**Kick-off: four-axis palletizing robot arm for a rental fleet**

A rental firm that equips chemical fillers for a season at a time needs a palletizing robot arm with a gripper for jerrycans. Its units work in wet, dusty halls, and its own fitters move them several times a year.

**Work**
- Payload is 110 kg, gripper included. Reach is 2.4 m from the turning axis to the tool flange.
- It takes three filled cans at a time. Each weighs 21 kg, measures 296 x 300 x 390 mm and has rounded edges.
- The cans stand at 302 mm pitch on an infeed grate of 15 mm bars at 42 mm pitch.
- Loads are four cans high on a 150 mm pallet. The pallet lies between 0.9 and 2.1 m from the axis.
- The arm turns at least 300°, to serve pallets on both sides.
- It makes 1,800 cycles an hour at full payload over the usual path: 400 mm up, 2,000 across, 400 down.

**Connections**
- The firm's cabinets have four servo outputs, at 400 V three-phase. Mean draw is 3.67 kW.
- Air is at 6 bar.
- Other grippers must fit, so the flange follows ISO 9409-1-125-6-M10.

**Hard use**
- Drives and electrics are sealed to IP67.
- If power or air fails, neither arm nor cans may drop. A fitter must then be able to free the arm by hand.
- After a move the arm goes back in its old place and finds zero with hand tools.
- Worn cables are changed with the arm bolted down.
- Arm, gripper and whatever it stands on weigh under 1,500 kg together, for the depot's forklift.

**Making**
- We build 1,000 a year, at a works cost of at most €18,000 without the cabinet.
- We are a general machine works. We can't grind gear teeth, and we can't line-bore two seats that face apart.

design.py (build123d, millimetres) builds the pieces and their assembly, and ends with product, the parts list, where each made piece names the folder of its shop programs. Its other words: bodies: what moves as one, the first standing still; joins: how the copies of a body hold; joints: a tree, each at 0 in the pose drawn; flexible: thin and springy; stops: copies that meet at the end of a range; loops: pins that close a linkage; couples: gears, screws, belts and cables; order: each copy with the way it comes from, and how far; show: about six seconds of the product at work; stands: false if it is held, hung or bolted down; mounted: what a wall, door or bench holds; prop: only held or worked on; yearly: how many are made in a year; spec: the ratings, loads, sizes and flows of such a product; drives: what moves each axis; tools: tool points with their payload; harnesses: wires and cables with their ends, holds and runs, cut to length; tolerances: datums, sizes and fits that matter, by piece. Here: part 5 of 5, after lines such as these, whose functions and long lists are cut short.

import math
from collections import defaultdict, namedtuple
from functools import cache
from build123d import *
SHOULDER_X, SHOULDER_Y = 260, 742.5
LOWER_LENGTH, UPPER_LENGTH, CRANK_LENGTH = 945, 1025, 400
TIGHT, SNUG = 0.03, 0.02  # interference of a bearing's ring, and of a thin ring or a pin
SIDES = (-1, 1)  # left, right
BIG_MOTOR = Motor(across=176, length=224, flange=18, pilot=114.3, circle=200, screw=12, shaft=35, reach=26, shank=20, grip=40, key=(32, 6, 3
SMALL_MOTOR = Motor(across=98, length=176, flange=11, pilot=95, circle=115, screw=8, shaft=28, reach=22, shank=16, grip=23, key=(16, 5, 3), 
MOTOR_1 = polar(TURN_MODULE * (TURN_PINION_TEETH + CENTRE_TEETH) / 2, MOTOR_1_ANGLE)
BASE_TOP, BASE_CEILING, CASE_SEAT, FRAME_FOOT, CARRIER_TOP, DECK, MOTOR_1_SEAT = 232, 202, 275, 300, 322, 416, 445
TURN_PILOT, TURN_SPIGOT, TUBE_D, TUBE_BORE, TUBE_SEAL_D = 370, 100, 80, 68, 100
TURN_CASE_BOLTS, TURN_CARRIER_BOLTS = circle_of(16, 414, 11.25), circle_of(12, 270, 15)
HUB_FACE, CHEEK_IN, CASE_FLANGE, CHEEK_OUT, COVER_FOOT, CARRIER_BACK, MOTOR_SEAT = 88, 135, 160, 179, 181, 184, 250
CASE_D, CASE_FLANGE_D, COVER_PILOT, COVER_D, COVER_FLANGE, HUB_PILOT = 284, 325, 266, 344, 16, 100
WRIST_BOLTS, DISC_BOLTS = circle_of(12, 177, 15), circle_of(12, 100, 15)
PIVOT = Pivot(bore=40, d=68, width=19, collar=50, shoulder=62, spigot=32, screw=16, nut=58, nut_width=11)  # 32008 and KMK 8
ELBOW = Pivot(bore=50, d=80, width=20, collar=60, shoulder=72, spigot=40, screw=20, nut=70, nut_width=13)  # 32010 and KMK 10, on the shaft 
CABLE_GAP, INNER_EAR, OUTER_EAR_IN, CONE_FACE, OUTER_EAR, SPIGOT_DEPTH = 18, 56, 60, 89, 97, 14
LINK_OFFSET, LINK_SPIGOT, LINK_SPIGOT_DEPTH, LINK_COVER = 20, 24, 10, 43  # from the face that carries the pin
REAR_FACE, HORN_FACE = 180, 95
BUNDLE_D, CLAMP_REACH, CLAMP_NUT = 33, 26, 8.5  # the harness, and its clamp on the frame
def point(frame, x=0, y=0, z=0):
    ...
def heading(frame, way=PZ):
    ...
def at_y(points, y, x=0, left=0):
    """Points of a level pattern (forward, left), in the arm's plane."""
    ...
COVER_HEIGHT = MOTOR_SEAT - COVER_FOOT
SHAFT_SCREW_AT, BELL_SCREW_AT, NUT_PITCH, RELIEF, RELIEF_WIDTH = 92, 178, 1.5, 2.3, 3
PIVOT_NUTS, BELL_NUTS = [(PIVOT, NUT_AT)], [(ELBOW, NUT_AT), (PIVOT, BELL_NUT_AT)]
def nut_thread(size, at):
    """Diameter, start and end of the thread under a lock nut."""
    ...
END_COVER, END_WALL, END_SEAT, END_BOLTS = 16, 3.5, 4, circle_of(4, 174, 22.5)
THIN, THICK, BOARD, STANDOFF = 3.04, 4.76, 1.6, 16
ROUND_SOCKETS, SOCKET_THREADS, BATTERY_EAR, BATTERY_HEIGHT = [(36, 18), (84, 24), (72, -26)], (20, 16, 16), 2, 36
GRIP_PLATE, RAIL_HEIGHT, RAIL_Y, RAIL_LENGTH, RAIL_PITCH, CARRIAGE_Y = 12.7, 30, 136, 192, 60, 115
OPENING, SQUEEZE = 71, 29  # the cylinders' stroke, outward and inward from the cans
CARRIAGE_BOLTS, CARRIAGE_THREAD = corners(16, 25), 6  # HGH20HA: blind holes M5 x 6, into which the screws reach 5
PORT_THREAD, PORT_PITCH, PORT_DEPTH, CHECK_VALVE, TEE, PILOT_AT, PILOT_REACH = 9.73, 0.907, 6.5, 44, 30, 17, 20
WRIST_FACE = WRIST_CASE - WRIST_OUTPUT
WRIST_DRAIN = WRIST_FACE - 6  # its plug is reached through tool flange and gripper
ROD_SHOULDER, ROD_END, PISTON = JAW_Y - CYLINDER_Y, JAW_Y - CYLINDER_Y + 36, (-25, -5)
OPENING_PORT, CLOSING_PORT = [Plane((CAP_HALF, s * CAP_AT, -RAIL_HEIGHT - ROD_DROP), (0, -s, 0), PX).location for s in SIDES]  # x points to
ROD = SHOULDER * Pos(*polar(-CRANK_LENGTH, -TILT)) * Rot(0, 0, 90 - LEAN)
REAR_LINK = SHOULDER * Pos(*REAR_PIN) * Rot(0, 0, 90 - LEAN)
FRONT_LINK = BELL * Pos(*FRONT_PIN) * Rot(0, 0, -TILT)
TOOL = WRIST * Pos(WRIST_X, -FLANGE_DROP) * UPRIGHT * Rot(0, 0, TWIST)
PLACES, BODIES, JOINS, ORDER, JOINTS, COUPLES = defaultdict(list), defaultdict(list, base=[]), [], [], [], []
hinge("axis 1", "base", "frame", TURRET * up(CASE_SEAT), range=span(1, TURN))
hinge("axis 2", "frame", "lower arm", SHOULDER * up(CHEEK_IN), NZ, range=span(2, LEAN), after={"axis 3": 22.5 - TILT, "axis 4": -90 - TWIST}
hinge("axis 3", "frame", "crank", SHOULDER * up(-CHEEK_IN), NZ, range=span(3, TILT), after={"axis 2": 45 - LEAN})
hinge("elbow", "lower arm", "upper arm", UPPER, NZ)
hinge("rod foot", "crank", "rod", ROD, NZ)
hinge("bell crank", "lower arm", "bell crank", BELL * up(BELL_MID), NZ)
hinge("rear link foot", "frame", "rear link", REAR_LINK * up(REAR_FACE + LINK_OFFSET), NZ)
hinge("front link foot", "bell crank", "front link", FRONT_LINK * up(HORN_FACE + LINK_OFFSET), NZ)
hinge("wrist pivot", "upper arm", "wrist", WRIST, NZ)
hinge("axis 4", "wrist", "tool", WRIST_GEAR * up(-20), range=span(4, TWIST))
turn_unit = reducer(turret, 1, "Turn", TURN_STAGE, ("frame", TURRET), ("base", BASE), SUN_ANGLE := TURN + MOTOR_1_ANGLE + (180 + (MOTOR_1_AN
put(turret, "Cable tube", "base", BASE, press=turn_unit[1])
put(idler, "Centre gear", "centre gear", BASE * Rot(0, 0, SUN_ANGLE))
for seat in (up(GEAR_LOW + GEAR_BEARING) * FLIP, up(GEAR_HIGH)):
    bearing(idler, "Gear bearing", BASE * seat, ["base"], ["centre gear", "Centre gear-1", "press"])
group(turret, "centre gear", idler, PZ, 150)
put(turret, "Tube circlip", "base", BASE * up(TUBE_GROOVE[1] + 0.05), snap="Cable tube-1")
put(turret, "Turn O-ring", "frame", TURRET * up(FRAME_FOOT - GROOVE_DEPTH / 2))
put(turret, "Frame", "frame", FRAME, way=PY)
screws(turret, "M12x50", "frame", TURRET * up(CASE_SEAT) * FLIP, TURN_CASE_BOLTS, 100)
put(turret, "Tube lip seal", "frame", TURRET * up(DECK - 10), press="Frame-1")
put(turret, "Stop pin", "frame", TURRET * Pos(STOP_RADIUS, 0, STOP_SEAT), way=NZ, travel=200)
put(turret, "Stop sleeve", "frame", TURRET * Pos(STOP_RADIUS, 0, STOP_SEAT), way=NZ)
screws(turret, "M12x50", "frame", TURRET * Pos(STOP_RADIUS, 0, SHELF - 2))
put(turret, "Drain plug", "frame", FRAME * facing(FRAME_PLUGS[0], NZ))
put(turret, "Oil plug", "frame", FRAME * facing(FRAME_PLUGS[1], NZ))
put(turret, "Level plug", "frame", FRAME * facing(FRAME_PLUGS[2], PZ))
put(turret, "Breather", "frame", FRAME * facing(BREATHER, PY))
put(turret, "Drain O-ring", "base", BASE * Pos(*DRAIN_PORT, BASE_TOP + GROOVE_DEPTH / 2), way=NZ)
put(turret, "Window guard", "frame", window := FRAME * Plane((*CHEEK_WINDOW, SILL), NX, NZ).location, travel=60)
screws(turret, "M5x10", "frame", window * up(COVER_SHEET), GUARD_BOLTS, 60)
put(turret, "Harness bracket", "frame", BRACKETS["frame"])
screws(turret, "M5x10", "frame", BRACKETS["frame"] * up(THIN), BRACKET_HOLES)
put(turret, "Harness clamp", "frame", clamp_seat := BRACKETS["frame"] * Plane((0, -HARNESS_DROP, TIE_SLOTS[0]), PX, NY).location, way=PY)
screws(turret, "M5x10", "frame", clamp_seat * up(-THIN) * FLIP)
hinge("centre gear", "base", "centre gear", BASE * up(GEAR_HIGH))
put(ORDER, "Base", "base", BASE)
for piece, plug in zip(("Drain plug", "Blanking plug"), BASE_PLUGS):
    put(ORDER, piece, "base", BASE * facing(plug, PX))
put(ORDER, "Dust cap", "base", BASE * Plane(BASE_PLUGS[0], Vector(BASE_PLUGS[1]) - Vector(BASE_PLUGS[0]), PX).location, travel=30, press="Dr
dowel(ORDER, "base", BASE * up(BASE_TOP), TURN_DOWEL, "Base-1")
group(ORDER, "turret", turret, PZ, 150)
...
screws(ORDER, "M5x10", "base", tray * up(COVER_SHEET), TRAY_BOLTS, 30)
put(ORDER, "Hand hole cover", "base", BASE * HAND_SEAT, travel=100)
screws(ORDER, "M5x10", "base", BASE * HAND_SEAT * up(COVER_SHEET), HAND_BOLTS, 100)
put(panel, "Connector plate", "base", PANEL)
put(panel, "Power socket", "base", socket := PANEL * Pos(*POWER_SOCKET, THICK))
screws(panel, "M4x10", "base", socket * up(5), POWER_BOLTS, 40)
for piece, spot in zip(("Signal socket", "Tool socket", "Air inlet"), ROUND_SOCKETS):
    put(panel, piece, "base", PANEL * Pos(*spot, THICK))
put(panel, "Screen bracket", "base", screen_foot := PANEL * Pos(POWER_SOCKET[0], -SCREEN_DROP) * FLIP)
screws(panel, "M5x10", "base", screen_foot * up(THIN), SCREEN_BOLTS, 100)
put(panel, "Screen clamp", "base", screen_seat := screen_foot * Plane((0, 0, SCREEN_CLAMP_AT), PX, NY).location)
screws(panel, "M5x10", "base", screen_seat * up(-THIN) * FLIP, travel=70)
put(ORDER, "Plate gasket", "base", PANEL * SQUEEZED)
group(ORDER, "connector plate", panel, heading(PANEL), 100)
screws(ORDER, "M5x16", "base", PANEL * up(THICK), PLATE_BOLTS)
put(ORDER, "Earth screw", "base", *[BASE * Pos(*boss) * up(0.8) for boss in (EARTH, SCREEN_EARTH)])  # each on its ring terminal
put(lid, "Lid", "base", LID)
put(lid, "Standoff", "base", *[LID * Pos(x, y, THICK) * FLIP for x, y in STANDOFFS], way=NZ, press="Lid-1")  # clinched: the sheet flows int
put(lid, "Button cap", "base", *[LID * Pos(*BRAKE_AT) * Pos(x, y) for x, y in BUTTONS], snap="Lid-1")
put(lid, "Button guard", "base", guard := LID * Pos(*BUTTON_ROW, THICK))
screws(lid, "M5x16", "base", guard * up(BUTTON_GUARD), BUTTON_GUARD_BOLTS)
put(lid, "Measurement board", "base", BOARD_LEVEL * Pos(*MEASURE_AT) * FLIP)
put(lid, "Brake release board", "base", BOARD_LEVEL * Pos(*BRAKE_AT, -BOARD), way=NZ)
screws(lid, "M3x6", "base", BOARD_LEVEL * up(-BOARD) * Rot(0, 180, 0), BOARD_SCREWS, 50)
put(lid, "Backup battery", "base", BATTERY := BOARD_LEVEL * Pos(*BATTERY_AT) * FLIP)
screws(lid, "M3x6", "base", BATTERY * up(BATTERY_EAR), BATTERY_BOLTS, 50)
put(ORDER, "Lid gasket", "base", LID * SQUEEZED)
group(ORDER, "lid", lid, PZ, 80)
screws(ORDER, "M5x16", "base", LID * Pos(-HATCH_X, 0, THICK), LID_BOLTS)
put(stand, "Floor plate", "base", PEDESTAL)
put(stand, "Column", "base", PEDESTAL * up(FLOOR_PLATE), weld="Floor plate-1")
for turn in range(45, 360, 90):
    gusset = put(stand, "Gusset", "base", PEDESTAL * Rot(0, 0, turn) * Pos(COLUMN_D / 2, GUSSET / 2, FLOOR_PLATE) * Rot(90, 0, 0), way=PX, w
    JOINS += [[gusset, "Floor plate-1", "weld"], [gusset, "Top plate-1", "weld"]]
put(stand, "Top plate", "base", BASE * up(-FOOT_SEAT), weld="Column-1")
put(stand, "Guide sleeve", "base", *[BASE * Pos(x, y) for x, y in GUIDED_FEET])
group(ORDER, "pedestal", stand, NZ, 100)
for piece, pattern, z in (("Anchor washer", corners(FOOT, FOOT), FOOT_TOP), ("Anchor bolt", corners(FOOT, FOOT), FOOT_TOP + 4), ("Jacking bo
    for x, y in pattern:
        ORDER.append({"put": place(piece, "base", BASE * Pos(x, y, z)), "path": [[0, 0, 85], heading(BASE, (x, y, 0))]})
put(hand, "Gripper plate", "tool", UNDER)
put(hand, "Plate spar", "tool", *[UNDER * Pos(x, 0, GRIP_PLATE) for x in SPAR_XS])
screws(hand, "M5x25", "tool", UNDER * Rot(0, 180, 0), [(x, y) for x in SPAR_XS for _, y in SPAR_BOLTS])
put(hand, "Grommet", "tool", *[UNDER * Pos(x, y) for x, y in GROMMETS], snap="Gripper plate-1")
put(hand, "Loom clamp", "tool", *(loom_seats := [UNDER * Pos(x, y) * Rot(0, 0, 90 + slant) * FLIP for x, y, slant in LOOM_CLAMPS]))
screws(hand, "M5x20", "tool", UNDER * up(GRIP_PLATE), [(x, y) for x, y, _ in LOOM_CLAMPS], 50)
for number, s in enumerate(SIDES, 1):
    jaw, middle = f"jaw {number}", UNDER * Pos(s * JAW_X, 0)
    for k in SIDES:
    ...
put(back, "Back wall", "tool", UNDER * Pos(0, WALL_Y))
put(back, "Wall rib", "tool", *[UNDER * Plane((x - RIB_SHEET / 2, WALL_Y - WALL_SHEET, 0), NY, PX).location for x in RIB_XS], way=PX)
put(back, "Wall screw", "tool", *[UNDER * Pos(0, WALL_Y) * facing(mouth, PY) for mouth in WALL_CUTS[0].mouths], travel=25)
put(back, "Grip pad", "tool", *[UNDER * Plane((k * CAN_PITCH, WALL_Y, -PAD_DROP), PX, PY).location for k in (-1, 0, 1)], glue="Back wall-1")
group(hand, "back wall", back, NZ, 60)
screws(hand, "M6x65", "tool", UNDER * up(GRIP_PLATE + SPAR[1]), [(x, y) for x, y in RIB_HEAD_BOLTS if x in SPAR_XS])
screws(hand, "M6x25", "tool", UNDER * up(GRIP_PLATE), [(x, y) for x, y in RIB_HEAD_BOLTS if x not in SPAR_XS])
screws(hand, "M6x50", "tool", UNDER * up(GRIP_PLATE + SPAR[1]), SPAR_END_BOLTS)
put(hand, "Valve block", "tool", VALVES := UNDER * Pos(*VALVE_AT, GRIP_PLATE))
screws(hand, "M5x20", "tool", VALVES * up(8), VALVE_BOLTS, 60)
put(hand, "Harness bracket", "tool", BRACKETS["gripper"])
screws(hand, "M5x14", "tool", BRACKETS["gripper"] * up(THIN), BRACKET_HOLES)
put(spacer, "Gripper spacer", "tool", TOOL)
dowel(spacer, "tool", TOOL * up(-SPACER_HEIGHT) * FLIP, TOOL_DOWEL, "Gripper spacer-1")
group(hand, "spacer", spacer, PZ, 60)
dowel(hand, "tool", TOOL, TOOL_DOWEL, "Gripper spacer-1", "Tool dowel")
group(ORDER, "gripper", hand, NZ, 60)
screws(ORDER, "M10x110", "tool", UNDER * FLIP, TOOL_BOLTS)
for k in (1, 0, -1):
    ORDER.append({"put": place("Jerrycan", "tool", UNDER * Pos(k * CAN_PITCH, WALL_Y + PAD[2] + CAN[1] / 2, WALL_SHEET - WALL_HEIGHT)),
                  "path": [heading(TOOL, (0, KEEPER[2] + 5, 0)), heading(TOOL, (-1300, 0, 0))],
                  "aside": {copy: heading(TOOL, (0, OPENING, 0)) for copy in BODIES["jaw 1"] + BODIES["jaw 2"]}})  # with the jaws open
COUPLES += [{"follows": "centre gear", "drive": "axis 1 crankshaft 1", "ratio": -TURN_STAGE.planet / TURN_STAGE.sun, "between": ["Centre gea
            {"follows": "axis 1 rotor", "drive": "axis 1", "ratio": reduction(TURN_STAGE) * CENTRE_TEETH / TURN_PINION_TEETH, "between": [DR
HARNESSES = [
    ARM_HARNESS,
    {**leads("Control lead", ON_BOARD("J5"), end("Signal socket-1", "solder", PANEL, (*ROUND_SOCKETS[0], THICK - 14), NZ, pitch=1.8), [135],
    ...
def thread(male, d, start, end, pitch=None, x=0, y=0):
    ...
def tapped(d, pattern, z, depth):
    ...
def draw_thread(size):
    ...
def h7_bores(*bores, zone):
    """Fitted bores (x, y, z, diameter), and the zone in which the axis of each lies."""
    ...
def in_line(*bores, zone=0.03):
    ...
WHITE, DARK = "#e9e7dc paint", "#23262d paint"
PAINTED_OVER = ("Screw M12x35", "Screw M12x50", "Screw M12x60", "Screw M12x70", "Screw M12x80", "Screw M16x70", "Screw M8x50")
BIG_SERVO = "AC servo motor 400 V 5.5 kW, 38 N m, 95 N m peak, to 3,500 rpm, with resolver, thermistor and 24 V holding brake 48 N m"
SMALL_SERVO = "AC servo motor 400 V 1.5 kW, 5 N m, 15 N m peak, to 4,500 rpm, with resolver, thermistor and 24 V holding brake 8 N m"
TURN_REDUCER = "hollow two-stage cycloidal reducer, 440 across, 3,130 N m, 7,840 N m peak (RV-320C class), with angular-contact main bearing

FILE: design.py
SHOULDER_REDUCER = "two-stage cycloidal reducer, 325 across, 4,900 N m, 12,250 N m peak (RV-500N class), with angular-contact main bearings and lip seal"
WRIST_REDUCER = "two-stage cycloidal reducer, 195 across, 410 N m, 1,030 N m peak (RV-40E class), with angular-contact main bearings and lip seal"
GUIDE = "profile rail guide HGR20, 192 long, with long carriage HGH20HA"
CYLINDER = "pneumatic cylinder, bore 50, rod 16, stroke 100, 6 bar, on foot mounts, with position switch"
ROBOT_KG, PEDESTAL_KG, GRIPPER_KG = 925, 360, 46

product = {
    "name": "Four-axis palletizing robot arm, 110 kg, 2.4 m",
    "yearly": 1000,
    "pieces": {
        "Base": {"folder": "base", "material": "ductile iron", "finish": WHITE},
        "Frame": {"folder": "frame", "material": "ductile iron", "finish": WHITE},
        "Shoulder cover": {"folder": "shoulder_cover", "material": "ductile iron", "finish": WHITE},
        "Lower arm": {"folder": "lower_arm", "material": "ductile iron", "finish": WHITE},
        "Crank": {"folder": "crank", "material": "ductile iron", "finish": WHITE},
        "Parallel rod": {"folder": "parallel_rod", "material": "ductile iron", "finish": WHITE},
        "Upper arm": {"folder": "upper_arm", "material": "ductile iron", "finish": WHITE},
        "Bell crank": {"folder": "bell_crank", "material": "ductile iron", "finish": WHITE},
        "Rear link": {"folder": "rear_link", "material": "ductile iron", "finish": WHITE},
        "Front link": {"folder": "front_link", "material": "ductile iron", "finish": WHITE},
        "Wrist housing": {"folder": "wrist_housing", "material": "aluminium A356", "finish": WHITE},
        "Motor cover": {"folder": "motor_cover", "material": "aluminium A380", "finish": WHITE},
        "Motor flange": {"folder": "motor_flange", "material": "aluminium 6061-T6", "finish": WHITE},
        "Pivot cap": {"folder": "pivot_cap", "material": "aluminium 6061-T6", "finish": WHITE},
        "Tool flange": {"folder": "tool_flange", "material": "steel C45", "finish": "zinc steel"},
        "Pivot shaft": {"folder": "pivot_shaft", "material": "alloy steel 42CrMo4", "finish": "zinc steel", "threads": [thread(True, *nut_thread(*nut), NUT_PITCH) for nut in PIVOT_NUTS]},
        "Bell crank shaft": {"folder": "bell_crank_shaft", "material": "alloy steel 42CrMo4", "finish": "zinc steel", "threads": [thread(True, *nut_thread(*nut), NUT_PITCH) for nut in BELL_NUTS]},
        "Link pin": {"folder": "link_pin", "material": "alloy steel 42CrMo4", "finish": "blackened steel"},
        "Rod pin": {"folder": "rod_pin", "material": "alloy steel 42CrMo4", "finish": "zinc steel"},
        "Sealing ring": {"folder": "sealing_ring", "material": "steel C45", "finish": WHITE},
        "Elbow sealing ring": {"folder": "elbow_sealing_ring", "material": "steel C45", "finish": WHITE},
        "Shim ring": {"folder": "shim_ring", "material": "steel C45", "finish": "blackened steel"},
        "Guide sleeve": {"folder": "guide_sleeve", "material": "steel C45", "finish": "blackened steel"},
        "Cover washer": {"folder": "cover_washer", "material": "steel C45", "finish": WHITE},
        "Thrust washer": {"folder": "thrust_washer", "material": "acetal (POM)", "finish": "white plastic"},
        "Stop pin": {"folder": "stop_pin", "material": "alloy steel 42CrMo4", "finish": WHITE},
        "Stop sleeve": {"folder": "stop_sleeve", "material": "TPU", "finish": "#d2cfba plastic"},
        "Crank damper": {"folder": "crank_damper", "material": "rubber NBR", "finish": "#e6e3d6 rubber"},
        "Stop damper": {"folder": "stop_damper", "material": "TPU", "finish": "#e6e3d6 plastic"},
        "Cable tube": {"folder": "cable_tube", "material": "steel C45", "finish": "blackened steel"},
        "Centre gear": {"folder": "centre_gear", "material": "case-hardening steel 16MnCr5", "finish": "steel"},
        "Turn pinion": {"folder": "turn_pinion", "material": "case-hardening steel 16MnCr5", "finish": "steel"},
        "Shoulder pinion": {"folder": "shoulder_pinion", "material": "case-hardening steel 16MnCr5", "finish": "steel"},
        "Wrist pinion": {"folder": "wrist_pinion", "material": "case-hardening steel 16MnCr5", "finish": "steel"},
        "Lid": {"folder": "lid", "material": "mild steel S235", "finish": WHITE},
        "Button guard": {"folder": "button_guard", "material": "mild steel S235", "finish": WHITE},
        "Window guard": {"folder": "window_guard", "material": "mild steel S235", "finish": DARK},
        "Bottom plate": {"folder": "bottom_plate", "material": "galvanised steel DX51D", "finish": "zinc steel"},
        "Hand hole cover": {"folder": "hand_hole_cover", "material": "mild steel S235", "finish": WHITE},
        "Connector plate": {"folder": "connector_plate", "material": "mild steel S235", "finish": "zinc steel"},
        "Lid gasket": {"folder": "lid_gasket", "material": "rubber NBR", "finish": "black rubber"},
        "Plate gasket": {"folder": "plate_gasket", "material": "rubber NBR", "finish": "black rubber"},
        "Cable bracket": {"folder": "cable_bracket", "material": "mild steel S235", "finish": "zinc steel"},
        "Screen bracket": {"folder": "screen_bracket", "material": "mild steel S235", "finish": "zinc steel"},
        "Harness bracket": {"folder": "harness_bracket", "material": "mild steel S235", "finish": "zinc steel"},
        "Measurement board": {"folder": "measurement_board", "material": "FR4", "finish": "green plastic"},
        "Brake release board": {"folder": "brake_board", "material": "FR4", "finish": "green plastic"},
        "Hose mast": {"folder": "hose_mast", "material": "alloy steel 42CrMo4", "finish": "zinc steel"},
        "Top plate": {"folder": "top_plate", "material": "mild steel S235", "finish": DARK},
        "Floor plate": {"folder": "floor_plate", "material": "mild steel S235", "finish": DARK},
        "Column": {"folder": "column", "material": "mild steel S235", "finish": DARK},
        "Gusset": {"folder": "gusset", "material": "mild steel S235", "finish": DARK},
        "Gripper spacer": {"folder": "gripper_spacer", "material": "aluminium 6061-T6", "finish": "aluminium"},
        "Gripper plate": {"folder": "gripper_plate", "material": "aluminium 6061-T6", "finish": "aluminium"},
        "Plate spar": {"folder": "plate_spar", "material": "aluminium 6061-T6", "finish": "aluminium"},
        "Jaw": {"folder": "jaw", "material": "aluminium 6061-T6", "finish": "aluminium"},
        "Jaw bracket": {"folder": "jaw_bracket", "material": "aluminium 6061-T6", "finish": "aluminium"},
        "Can keeper": {"folder": "can_keeper", "material": "rubber NBR", "finish": "grey rubber"},
        "Jaw lining": {"folder": "jaw_lining", "material": "rubber NBR", "finish": "grey rubber"},
        "Back wall": {"folder": "back_wall", "material": "aluminium 5052-H32", "finish": "aluminium"},
        "Wall rib": {"folder": "wall_rib", "material": "aluminium 5052-H32", "finish": "aluminium"},
        "Grip pad": {"folder": "grip_pad", "material": "rubber NBR", "finish": "black rubber"},
        "Motor housing": {"bought": BIG_SERVO, "finish": WHITE, "material": "aluminium", "grams": 5700, "threads": tapped(5, END_BOLTS, BIG_MOTOR.length - END_COVER, -9)},
        "Motor stator": {"bought": BIG_SERVO, "finish": "copper", "grams": 12500},
        "Motor rotor": {"bought": BIG_SERVO, "finish": "steel", "grams": 8300, "threads": draw_thread(BIG_MOTOR)},
        "Motor brake": {"bought": BIG_SERVO, "finish": "blackened steel", "grams": 3400},
        "Motor resolver": {"bought": BIG_SERVO, "finish": "brass", "grams": 300},
        "Wrist motor housing": {"bought": SMALL_SERVO, "finish": WHITE, "material": "aluminium", "grams": 1400},
        "Wrist motor stator": {"bought": SMALL_SERVO, "finish": "copper", "grams": 2300},
        "Wrist motor rotor": {"bought": SMALL_SERVO, "finish": "steel", "grams": 1500, "threads": draw_thread(SMALL_MOTOR)},
        "Wrist motor brake": {"bought": SMALL_SERVO, "finish": "blackened steel", "grams": 700},
        "Wrist motor resolver": {"bought": SMALL_SERVO, "finish": "brass", "grams": 80},
        "Turn reducer case": {"bought": TURN_REDUCER, "finish": WHITE, "material": "steel", "grams": 33000},
        "Turn reducer carrier": {"bought": TURN_REDUCER, "finish": "steel", "grams": 42000, "threads": tapped(16, TURN_CARRIER_BOLTS, BASE_TOP, 30)},
        "Turn reducer crankshaft": {"bought": TURN_REDUCER, "finish": "steel", "grams": 1600},
        "Shoulder reducer case": {"bought": SHOULDER_REDUCER, "finish": WHITE, "material": "steel", "grams": 12800},
        "Shoulder reducer carrier": {"bought": SHOULDER_REDUCER, "finish": "steel", "grams": 33000},
        "Shoulder reducer crankshaft": {"bought": SHOULDER_REDUCER, "finish": "steel", "grams": 1400},
        "Wrist reducer case": {"bought": WRIST_REDUCER, "finish": WHITE, "material": "steel", "grams": 4300},
        "Wrist reducer carrier": {"bought": WRIST_REDUCER, "finish": "steel", "grams": 4700, "threads": tapped(8, DISC_BOLTS, WRIST_FACE, 16) + tapped(12, [(0, 0)], WRIST_DRAIN, 12)},
        "Wrist reducer crankshaft": {"bought": WRIST_REDUCER, "finish": "steel", "grams": 130},
        "Pivot bearing inner ring": {"bought": "tapered roller bearing 32008, 40 x 68 x 19", "finish": "steel"},
        "Pivot bearing outer ring": {"bought": "tapered roller bearing 32008, 40 x 68 x 19", "finish": "steel"},
        "Elbow bearing inner ring": {"bought": "tapered roller bearing 32010, 50 x 80 x 20", "finish": "steel"},
        "Elbow bearing outer ring": {"bought": "tapered roller bearing 32010, 50 x 80 x 20", "finish": "steel"},
        "Link bearing inner ring": {"bought": "sealed spherical roller bearing BS2-2206-2RS C3, 30 x 62 x 25", "finish": "steel"},
        "Link bearing outer ring": {"bought": "sealed spherical roller bearing BS2-2206-2RS C3, 30 x 62 x 25", "finish": "steel"},
        "Rod bearing inner ring": {"bought": "sealed spherical roller bearing BS2-2208-2RS C3, 40 x 80 x 28", "finish": "steel"},
        "Rod bearing outer ring": {"bought": "sealed spherical roller bearing BS2-2208-2RS C3, 40 x 80 x 28", "finish": "steel"},
        "Support bearing inner ring": {"bought": "ball bearing 6013-2RS C3, 65 x 100 x 18", "finish": "steel"},
        "Support bearing outer ring": {"bought": "ball bearing 6013-2RS C3, 65 x 100 x 18", "finish": "steel"},
        "Gear bearing inner ring": {"bought": "ball bearing 6816 C3, 80 x 100 x 10", "finish": "steel"},
        "Gear bearing outer ring": {"bought": "ball bearing 6816 C3, 80 x 100 x 10", "finish": "steel"},
        "Inner lip seal": {"bought": "radial shaft seal 50 x 62 x 5", "material": "rubber NBR", "finish": "black rubber"},
        "Outer lip seal": {"bought": "radial shaft seal 50 x 68 x 7", "material": "rubber NBR", "finish": "black rubber"},
        "Elbow inner lip seal": {"bought": "radial shaft seal 60 x 72 x 5", "material": "rubber NBR", "finish": "black rubber"},
        "Elbow outer lip seal": {"bought": "radial shaft seal 60 x 80 x 7", "material": "rubber NBR", "finish": "black rubber"},
        "Tube lip seal": {"bought": "radial shaft seal 80 x 100 x 10", "material": "rubber NBR", "finish": "black rubber"},
        "Turn O-ring": {"bought": "ORING 376x3", "material": "rubber NBR", "finish": "black rubber"},
        "Shoulder O-ring": {"bought": "ORING 272x3", "material": "rubber NBR", "finish": "black rubber"},
        "Carrier O-ring": {"bought": "ORING 228x3", "material": "rubber NBR", "finish": "black rubber"},
        "Wrist O-ring": {"bought": "ORING 146x3", "material": "rubber NBR", "finish": "black rubber"},
        "Drain O-ring": {"bought": "ORING 10x3", "material": "rubber NBR", "finish": "black rubber"},
        "Motor O-ring": {"bought": "ORING 118x3", "material": "rubber NBR", "finish": "black rubber"},
        "Wrist motor O-ring": {"bought": "ORING 98x3", "material": "rubber NBR", "finish": "black rubber"},
        "Link circlip": {"bought": "circlip DIN 472 62 x 2", "material": "spring steel", "finish": "blackened steel", "flexible": True},
        "Rod circlip": {"bought": "circlip DIN 472 80 x 2.5", "material": "spring steel", "finish": "blackened steel", "flexible": True},
        "Tube circlip": {"bought": "circlip DIN 471 80 x 2.5", "material": "spring steel", "finish": "blackened steel", "flexible": True},
        "Lock nut": {"bought": "bearing nut KMK 8 with locking screw, M40 x 1.5", "finish": WHITE, "material": "steel", "threads": [thread(False, PIVOT.bore, 0, PIVOT.nut_width, NUT_PITCH)]},
        "Elbow lock nut": {"bought": "bearing nut KMK 10 with locking screw, M50 x 1.5", "finish": WHITE, "material": "steel", "threads": [thread(False, ELBOW.bore, 0, ELBOW.nut_width, NUT_PITCH)]},
        "Oil plug": {"bought": "screw plug M12 with bonded seal", "finish": "zinc steel", "threads": [thread(True, 12, 0, -10)]},
        "Level plug": {"bought": "screw plug M12 with bonded seal", "finish": "zinc steel", "threads": [thread(True, 12, 0, -10)]},
        "Breather": {"bought": "gearbox breather valve M12 with bonded seal, opens at 0.2 bar, tight against water", "finish": "nickel", "grams": 35, "threads": [thread(True, 12, 0, -10)]},
        "Drain plug": {"bought": "magnetic drain plug M12 with bonded seal", "finish": "blackened steel", "threads": [thread(True, 12, 0, -10)]},
        "Blanking plug": {"bought": "screw plug M12 with bonded seal", "finish": "zinc steel", "threads": [thread(True, 12, 0, -10)]},
        "Dust cap": {"bought": "dust cap 22 with tether", "material": "rubber NBR", "finish": "black rubber"},
        "Wrist oil plug": {"bought": "screw plug M5 with bonded seal", "finish": "zinc steel", "threads": [thread(True, 5, 0, -8)]},
        "Buffer": {"bought": "polyurethane stop buffer 50 x 16 on a steel plate, M10 stud", "finish": "#e6e3d6 rubber", "grams": 75, "threads": [thread(True, 10, 0, -14)]},
        "Damper bush": {"bought": "flanged steel spacer 5.3 x 8 x 9", "finish": "zinc steel"},
        "Cable gland": {"bought": "split multi-cable gland, IP68, that expands in a 70 mm cast hole", "material": "rubber EPDM", "finish": "black rubber"},
        "Harness clamp": {"bought": "rubber-lined cable clamp 33 x 20 with M5 nut", "finish": "zinc steel", "grams": 45, "threads": tapped(5, [(0, 0)], 0, CLAMP_NUT)},
        "Screen clamp": {"bought": "tinned EMC screen clamp 25 x 20 with M5 nut", "finish": "zinc steel", "grams": 40, "threads": tapped(5, [(0, 0)], 0, CLAMP_NUT)},
        "Wrist clamp": {"bought": "rubber-lined cable clamp 16 x 20 on a stand-off with M5 nut", "finish": "zinc steel", "grams": 60, "threads": tapped(5, [(0, 0)], 0, CLAMP_NUT)},
        "Loom clamp": {"bought": "rubber-lined aluminium cable clamp 12 x 20 on a stand-off with M5 nut", "finish": "aluminium", "grams": 16, "threads": tapped(5, [(0, 0)], 0, CLAMP_NUT)},
        "Grommet": {"bought": "rubber grommet, bore 12, for a 16 mm hole in 12.7 mm plate", "material": "rubber EPDM", "finish": "black rubber"},
        "Check valve": {"bought": "pilot-operated pneumatic check valve G 1/8, inlet and pilot for 6 mm hose, with manual exhaust", "finish": "nickel", "grams": 45,
                        "threads": [thread(True, PORT_THREAD, 0, -PORT_DEPTH, PORT_PITCH)]},
        "Power socket": {"bought": "heavy-duty bulkhead socket, size 16 B with its gasket, 16 poles and earth, 690 V 40 A", "finish": "grey paint", "material": "aluminium", "grams": 220},
        "Signal socket": {"bought": "sealed M23 panel socket, 12 poles", "finish": "nickel", "grams": 60, "threads": [thread(True, SOCKET_THREADS[0], 0, -14, 1.5)]},
        "Tool socket": {"bought": "sealed M12 panel socket, 4 poles", "finish": "nickel", "grams": 25, "threads": [thread(True, SOCKET_THREADS[1], 0, -14, 1.5)]},
        "Air inlet": {"bought": "sealed bulkhead air fitting for 6 mm hose", "finish": "nickel", "grams": 35, "threads": [thread(True, SOCKET_THREADS[2], 0, -14, 1.5)]},
        "Backup battery": {"bought": "lithium backup battery pack 14.4 V, four A cells of 3.6 Ah, with protection and leads", "finish": "blue plastic", "grams": 130},
        "Button cap": {"bought": "sealing cap for push buttons, 12 mm", "material": "silicone", "finish": "black rubber"},
        "Standoff": {"bought": "blind self-clinching standoff M3 x 16", "finish": "zinc steel", "threads": [thread(False, 3, STANDOFF, STANDOFF - 6.5)]},
        "Earth screw": {"bought": "ISO4762 M5x10"},
        "Guide rail": {"bought": GUIDE, "finish": "steel", "grams": 420},
        "Guide carriage": {"bought": GUIDE, "finish": "#b5462f paint", "material": "steel", "grams": 390, "threads": tapped(5, CARRIAGE_BOLTS, -RAIL_HEIGHT, CARRIAGE_THREAD)},
        "Clamp cylinder": {"bought": CYLINDER, "finish": "aluminium", "grams": 1300,
                           "threads": [{"male": False, "d": PORT_THREAD, "pitch": PORT_PITCH, "from": point(CLOSING_PORT), "to": point(CLOSING_PORT, z=-PORT_DEPTH - 1)}]},
        "Piston rod": {"bought": CYLINDER, "finish": "chrome", "grams": 380, "threads": [thread(True, 12, ROD_SHOULDER, ROD_END)]},
        "Valve block": {"bought": "IO-Link valve manifold with two 5/2 solenoid valves 24 V 1 W, sprung to clamp, a pressure switch, two sensor inputs, silencers and an inlet check valve", "finish": "#30343c paint", "material": "aluminium", "grams": 700},
        "Jerrycan": {"bought": "filled HDPE jerrycan", "finish": "#d98c9b plastic", "material": "HDPE", "grams": 21000, "prop": True},  # a 25 l can with the trade's fill of 20 kg, the most that the payload allows
        "Anchor bolt": {"bought": "ISO4017 M24x80", "finish": "blackened steel"},
        "Anchor washer": {"bought": "ISO7089 M24", "finish": "blackened steel"},
        "Jacking bolt": {"bought": "ISO4017 M16x50"},
        "Wall screw": {"bought": "ISO10642 M5x16 with thread lock", "finish": "zinc steel"},
        "Rod nut": {"bought": "ISO7040 M12"},
        "Pin set screw": {"bought": "ISO4026 M8x25"},
        "Mast set screw": {"bought": "ISO4026 M6x6"},
        "Tool dowel": {"bought": "hardened diamond locating pin 10 x 21", "finish": "steel"},
        "Dowel": {"bought": "hardened diamond locating pin 10 x 21", "finish": "steel"},
        "Motor key": {"bought": "parallel key DIN 6885 A 6 x 6 x 32", "finish": "steel"},
        "Wrist motor key": {"bought": "parallel key DIN 6885 A 5 x 5 x 16", "finish": "steel"},

        **{piece: {"bought": piece.replace("Screw", "ISO4762"), "finish": WHITE if piece in PAINTED_OVER else "zinc steel"} for piece in PLACES if piece.startswith("Screw")},
    },
    "bodies": dict(BODIES),
    "joins": JOINS,
    "joints": JOINTS,
    "loops": [{"between": ["rod", "upper arm"], "at": point(ROD, LOWER_LENGTH), "axis": heading(ROD)},
              {"between": ["rear link", "bell crank"], "at": point(REAR_LINK, LOWER_LENGTH, 0, REAR_FACE + LINK_OFFSET), "axis": heading(ROD)},
              {"between": ["front link", "wrist"], "at": point(FRONT_LINK, UPPER_LENGTH, 0, HORN_FACE + LINK_OFFSET), "axis": heading(ROD)}],
    "couples": COUPLES,
    "stops": [stop for n in (1, 2) for stop in ({"joint": f"jaw {n}", "at": OPENING, "between": [f"Piston rod-{n}", f"Clamp cylinder-{n}"]},
                                                {"joint": f"jaw {n}", "at": 0, "between": [f"Jaw lining-{n}", "Jerrycan-2"]})],
    # Motor torque x ratio (135, 161, 161 and 61) x 0.8 for the gearing; axis 1 is held to what its reducer bears.
    # With 110 kg on the flange, weight asks at most 2,550 N m of axis 2 and 1,510 N m of axis 3 in the working envelope.
    # The jaws press each can with 700 N. On wet or dusty cans (friction 0.3) the rubber faces hold 420 N along the row, and with a keeper 1,270 N, or 1,900 N before its jaw yields.
    # Axes 1 and 4 together at full speed ask 900 N of an end can.
    "drives": [*[{"joint": f"axis {axis}", "by": DRIVES[axis][:2], "rated": rated, "peak": peak, "speed": speed, "brake": True}
                 for axis, rated, peak, speed in ((1, 3130, 7840, 145), (2, 4890, 12200, 110), (3, 4890, 12200, 120), (4, 244, 730, 400))],
               *[{"joint": f"jaw {n}", "by": [f"Clamp cylinder-{n}", f"Piston rod-{n}"], "rated": 1050, "peak": 1050, "speed": 200} for n in (1, 2)]],
    "tools": [{"on": "Tool flange-1", "at": point(TOOL), "payload_kg": 110}],
    # The frame's datums are the face and pilot of the turn reducer; from them motor 1 stands 185 +-0.1, which takes 0.07 of the mesh's 0.24 of backlash.
    # The shoulder seats lie at most 0.1 out of line; each reducer's case floats 0.09 in its seat, and the support bearing's journal 0.07 until its compound sets
    "tolerances": {"Frame": {"general": "ISO 2768-mK",
                             "features": [*h7_bores((0, FRAME_FOOT + 7, 0, TURN_PILOT), (*at_y([MOTOR_1], MOTOR_1_SEAT - 10)[0], BIG_MOTOR.pilot), (0, DECK - 5, 0, TUBE_SEAL_D), zone=0.1),
                                          *h7_bores(*[(SHOULDER_X, SHOULDER_Y, s * (CHEEK_IN + 10), CASE_D) for s in SIDES], zone=0.1)],
                             "datums": [[0, FRAME_FOOT, TURN_PILOT / 2 + 40], [0, FRAME_FOOT + 7, TURN_PILOT / 2]]},
                   "Shoulder cover": in_line((0, 0, 3, COVER_PILOT), (0, 0, COVER_HEIGHT - 10, BIG_MOTOR.pilot)),
                   "Lower arm": in_line(*[(0, LOWER_LENGTH, s * (INNER_EAR - 7), size.spigot) for s, size in zip(SIDES, (PIVOT, ELBOW))]),
                   "Upper arm": in_line(*[(0, 0, s * (CONE_FACE - 9), size.d - TIGHT) for s, size in zip(SIDES, (PIVOT, ELBOW))],
                                        *[(UPPER_LENGTH, 0, s * (INNER_EAR - 7), PIVOT.spigot) for s in SIDES], zone=0.1),
                   "Wrist housing": in_line(*[(0, 0, s * (CONE_FACE - 9), PIVOT.d - TIGHT) for s in SIDES])},
    "harnesses": HARNESSES,
    "order": ORDER,
    "show": [{"move": {"axis 1": 85, "axis 4": 109, "axis 2": 8, "axis 3": 18}, "seconds": 1.4},
             {"move": {"axis 2": 38, "axis 3": 72}, "seconds": 1.2},
             {"move": {"jaw 1": OPENING, "jaw 2": OPENING}, "seconds": 0.4},
             {"move": {"jaw 1": 0, "jaw 2": 0}, "seconds": 0.4},
             {"move": {"axis 2": -22, "axis 3": 22}, "seconds": 1.1},
             {"move": {"axis 1": -40, "axis 4": -70}, "seconds": 1.3},
             {"move": {"axis 1": 0, "axis 2": 0, "axis 3": 0, "axis 4": 0}, "seconds": 0.8}],
    "stands": False,
    "mounted": ["Floor plate-1"],
    "spec": {"grams": 1000 * (ROBOT_KG + PEDESTAL_KG + GRIPPER_KG), "volts": 400, "watts": 3670, "ip": 67, "mates": [["Tool flange-1", "PCD 125"]]},
}
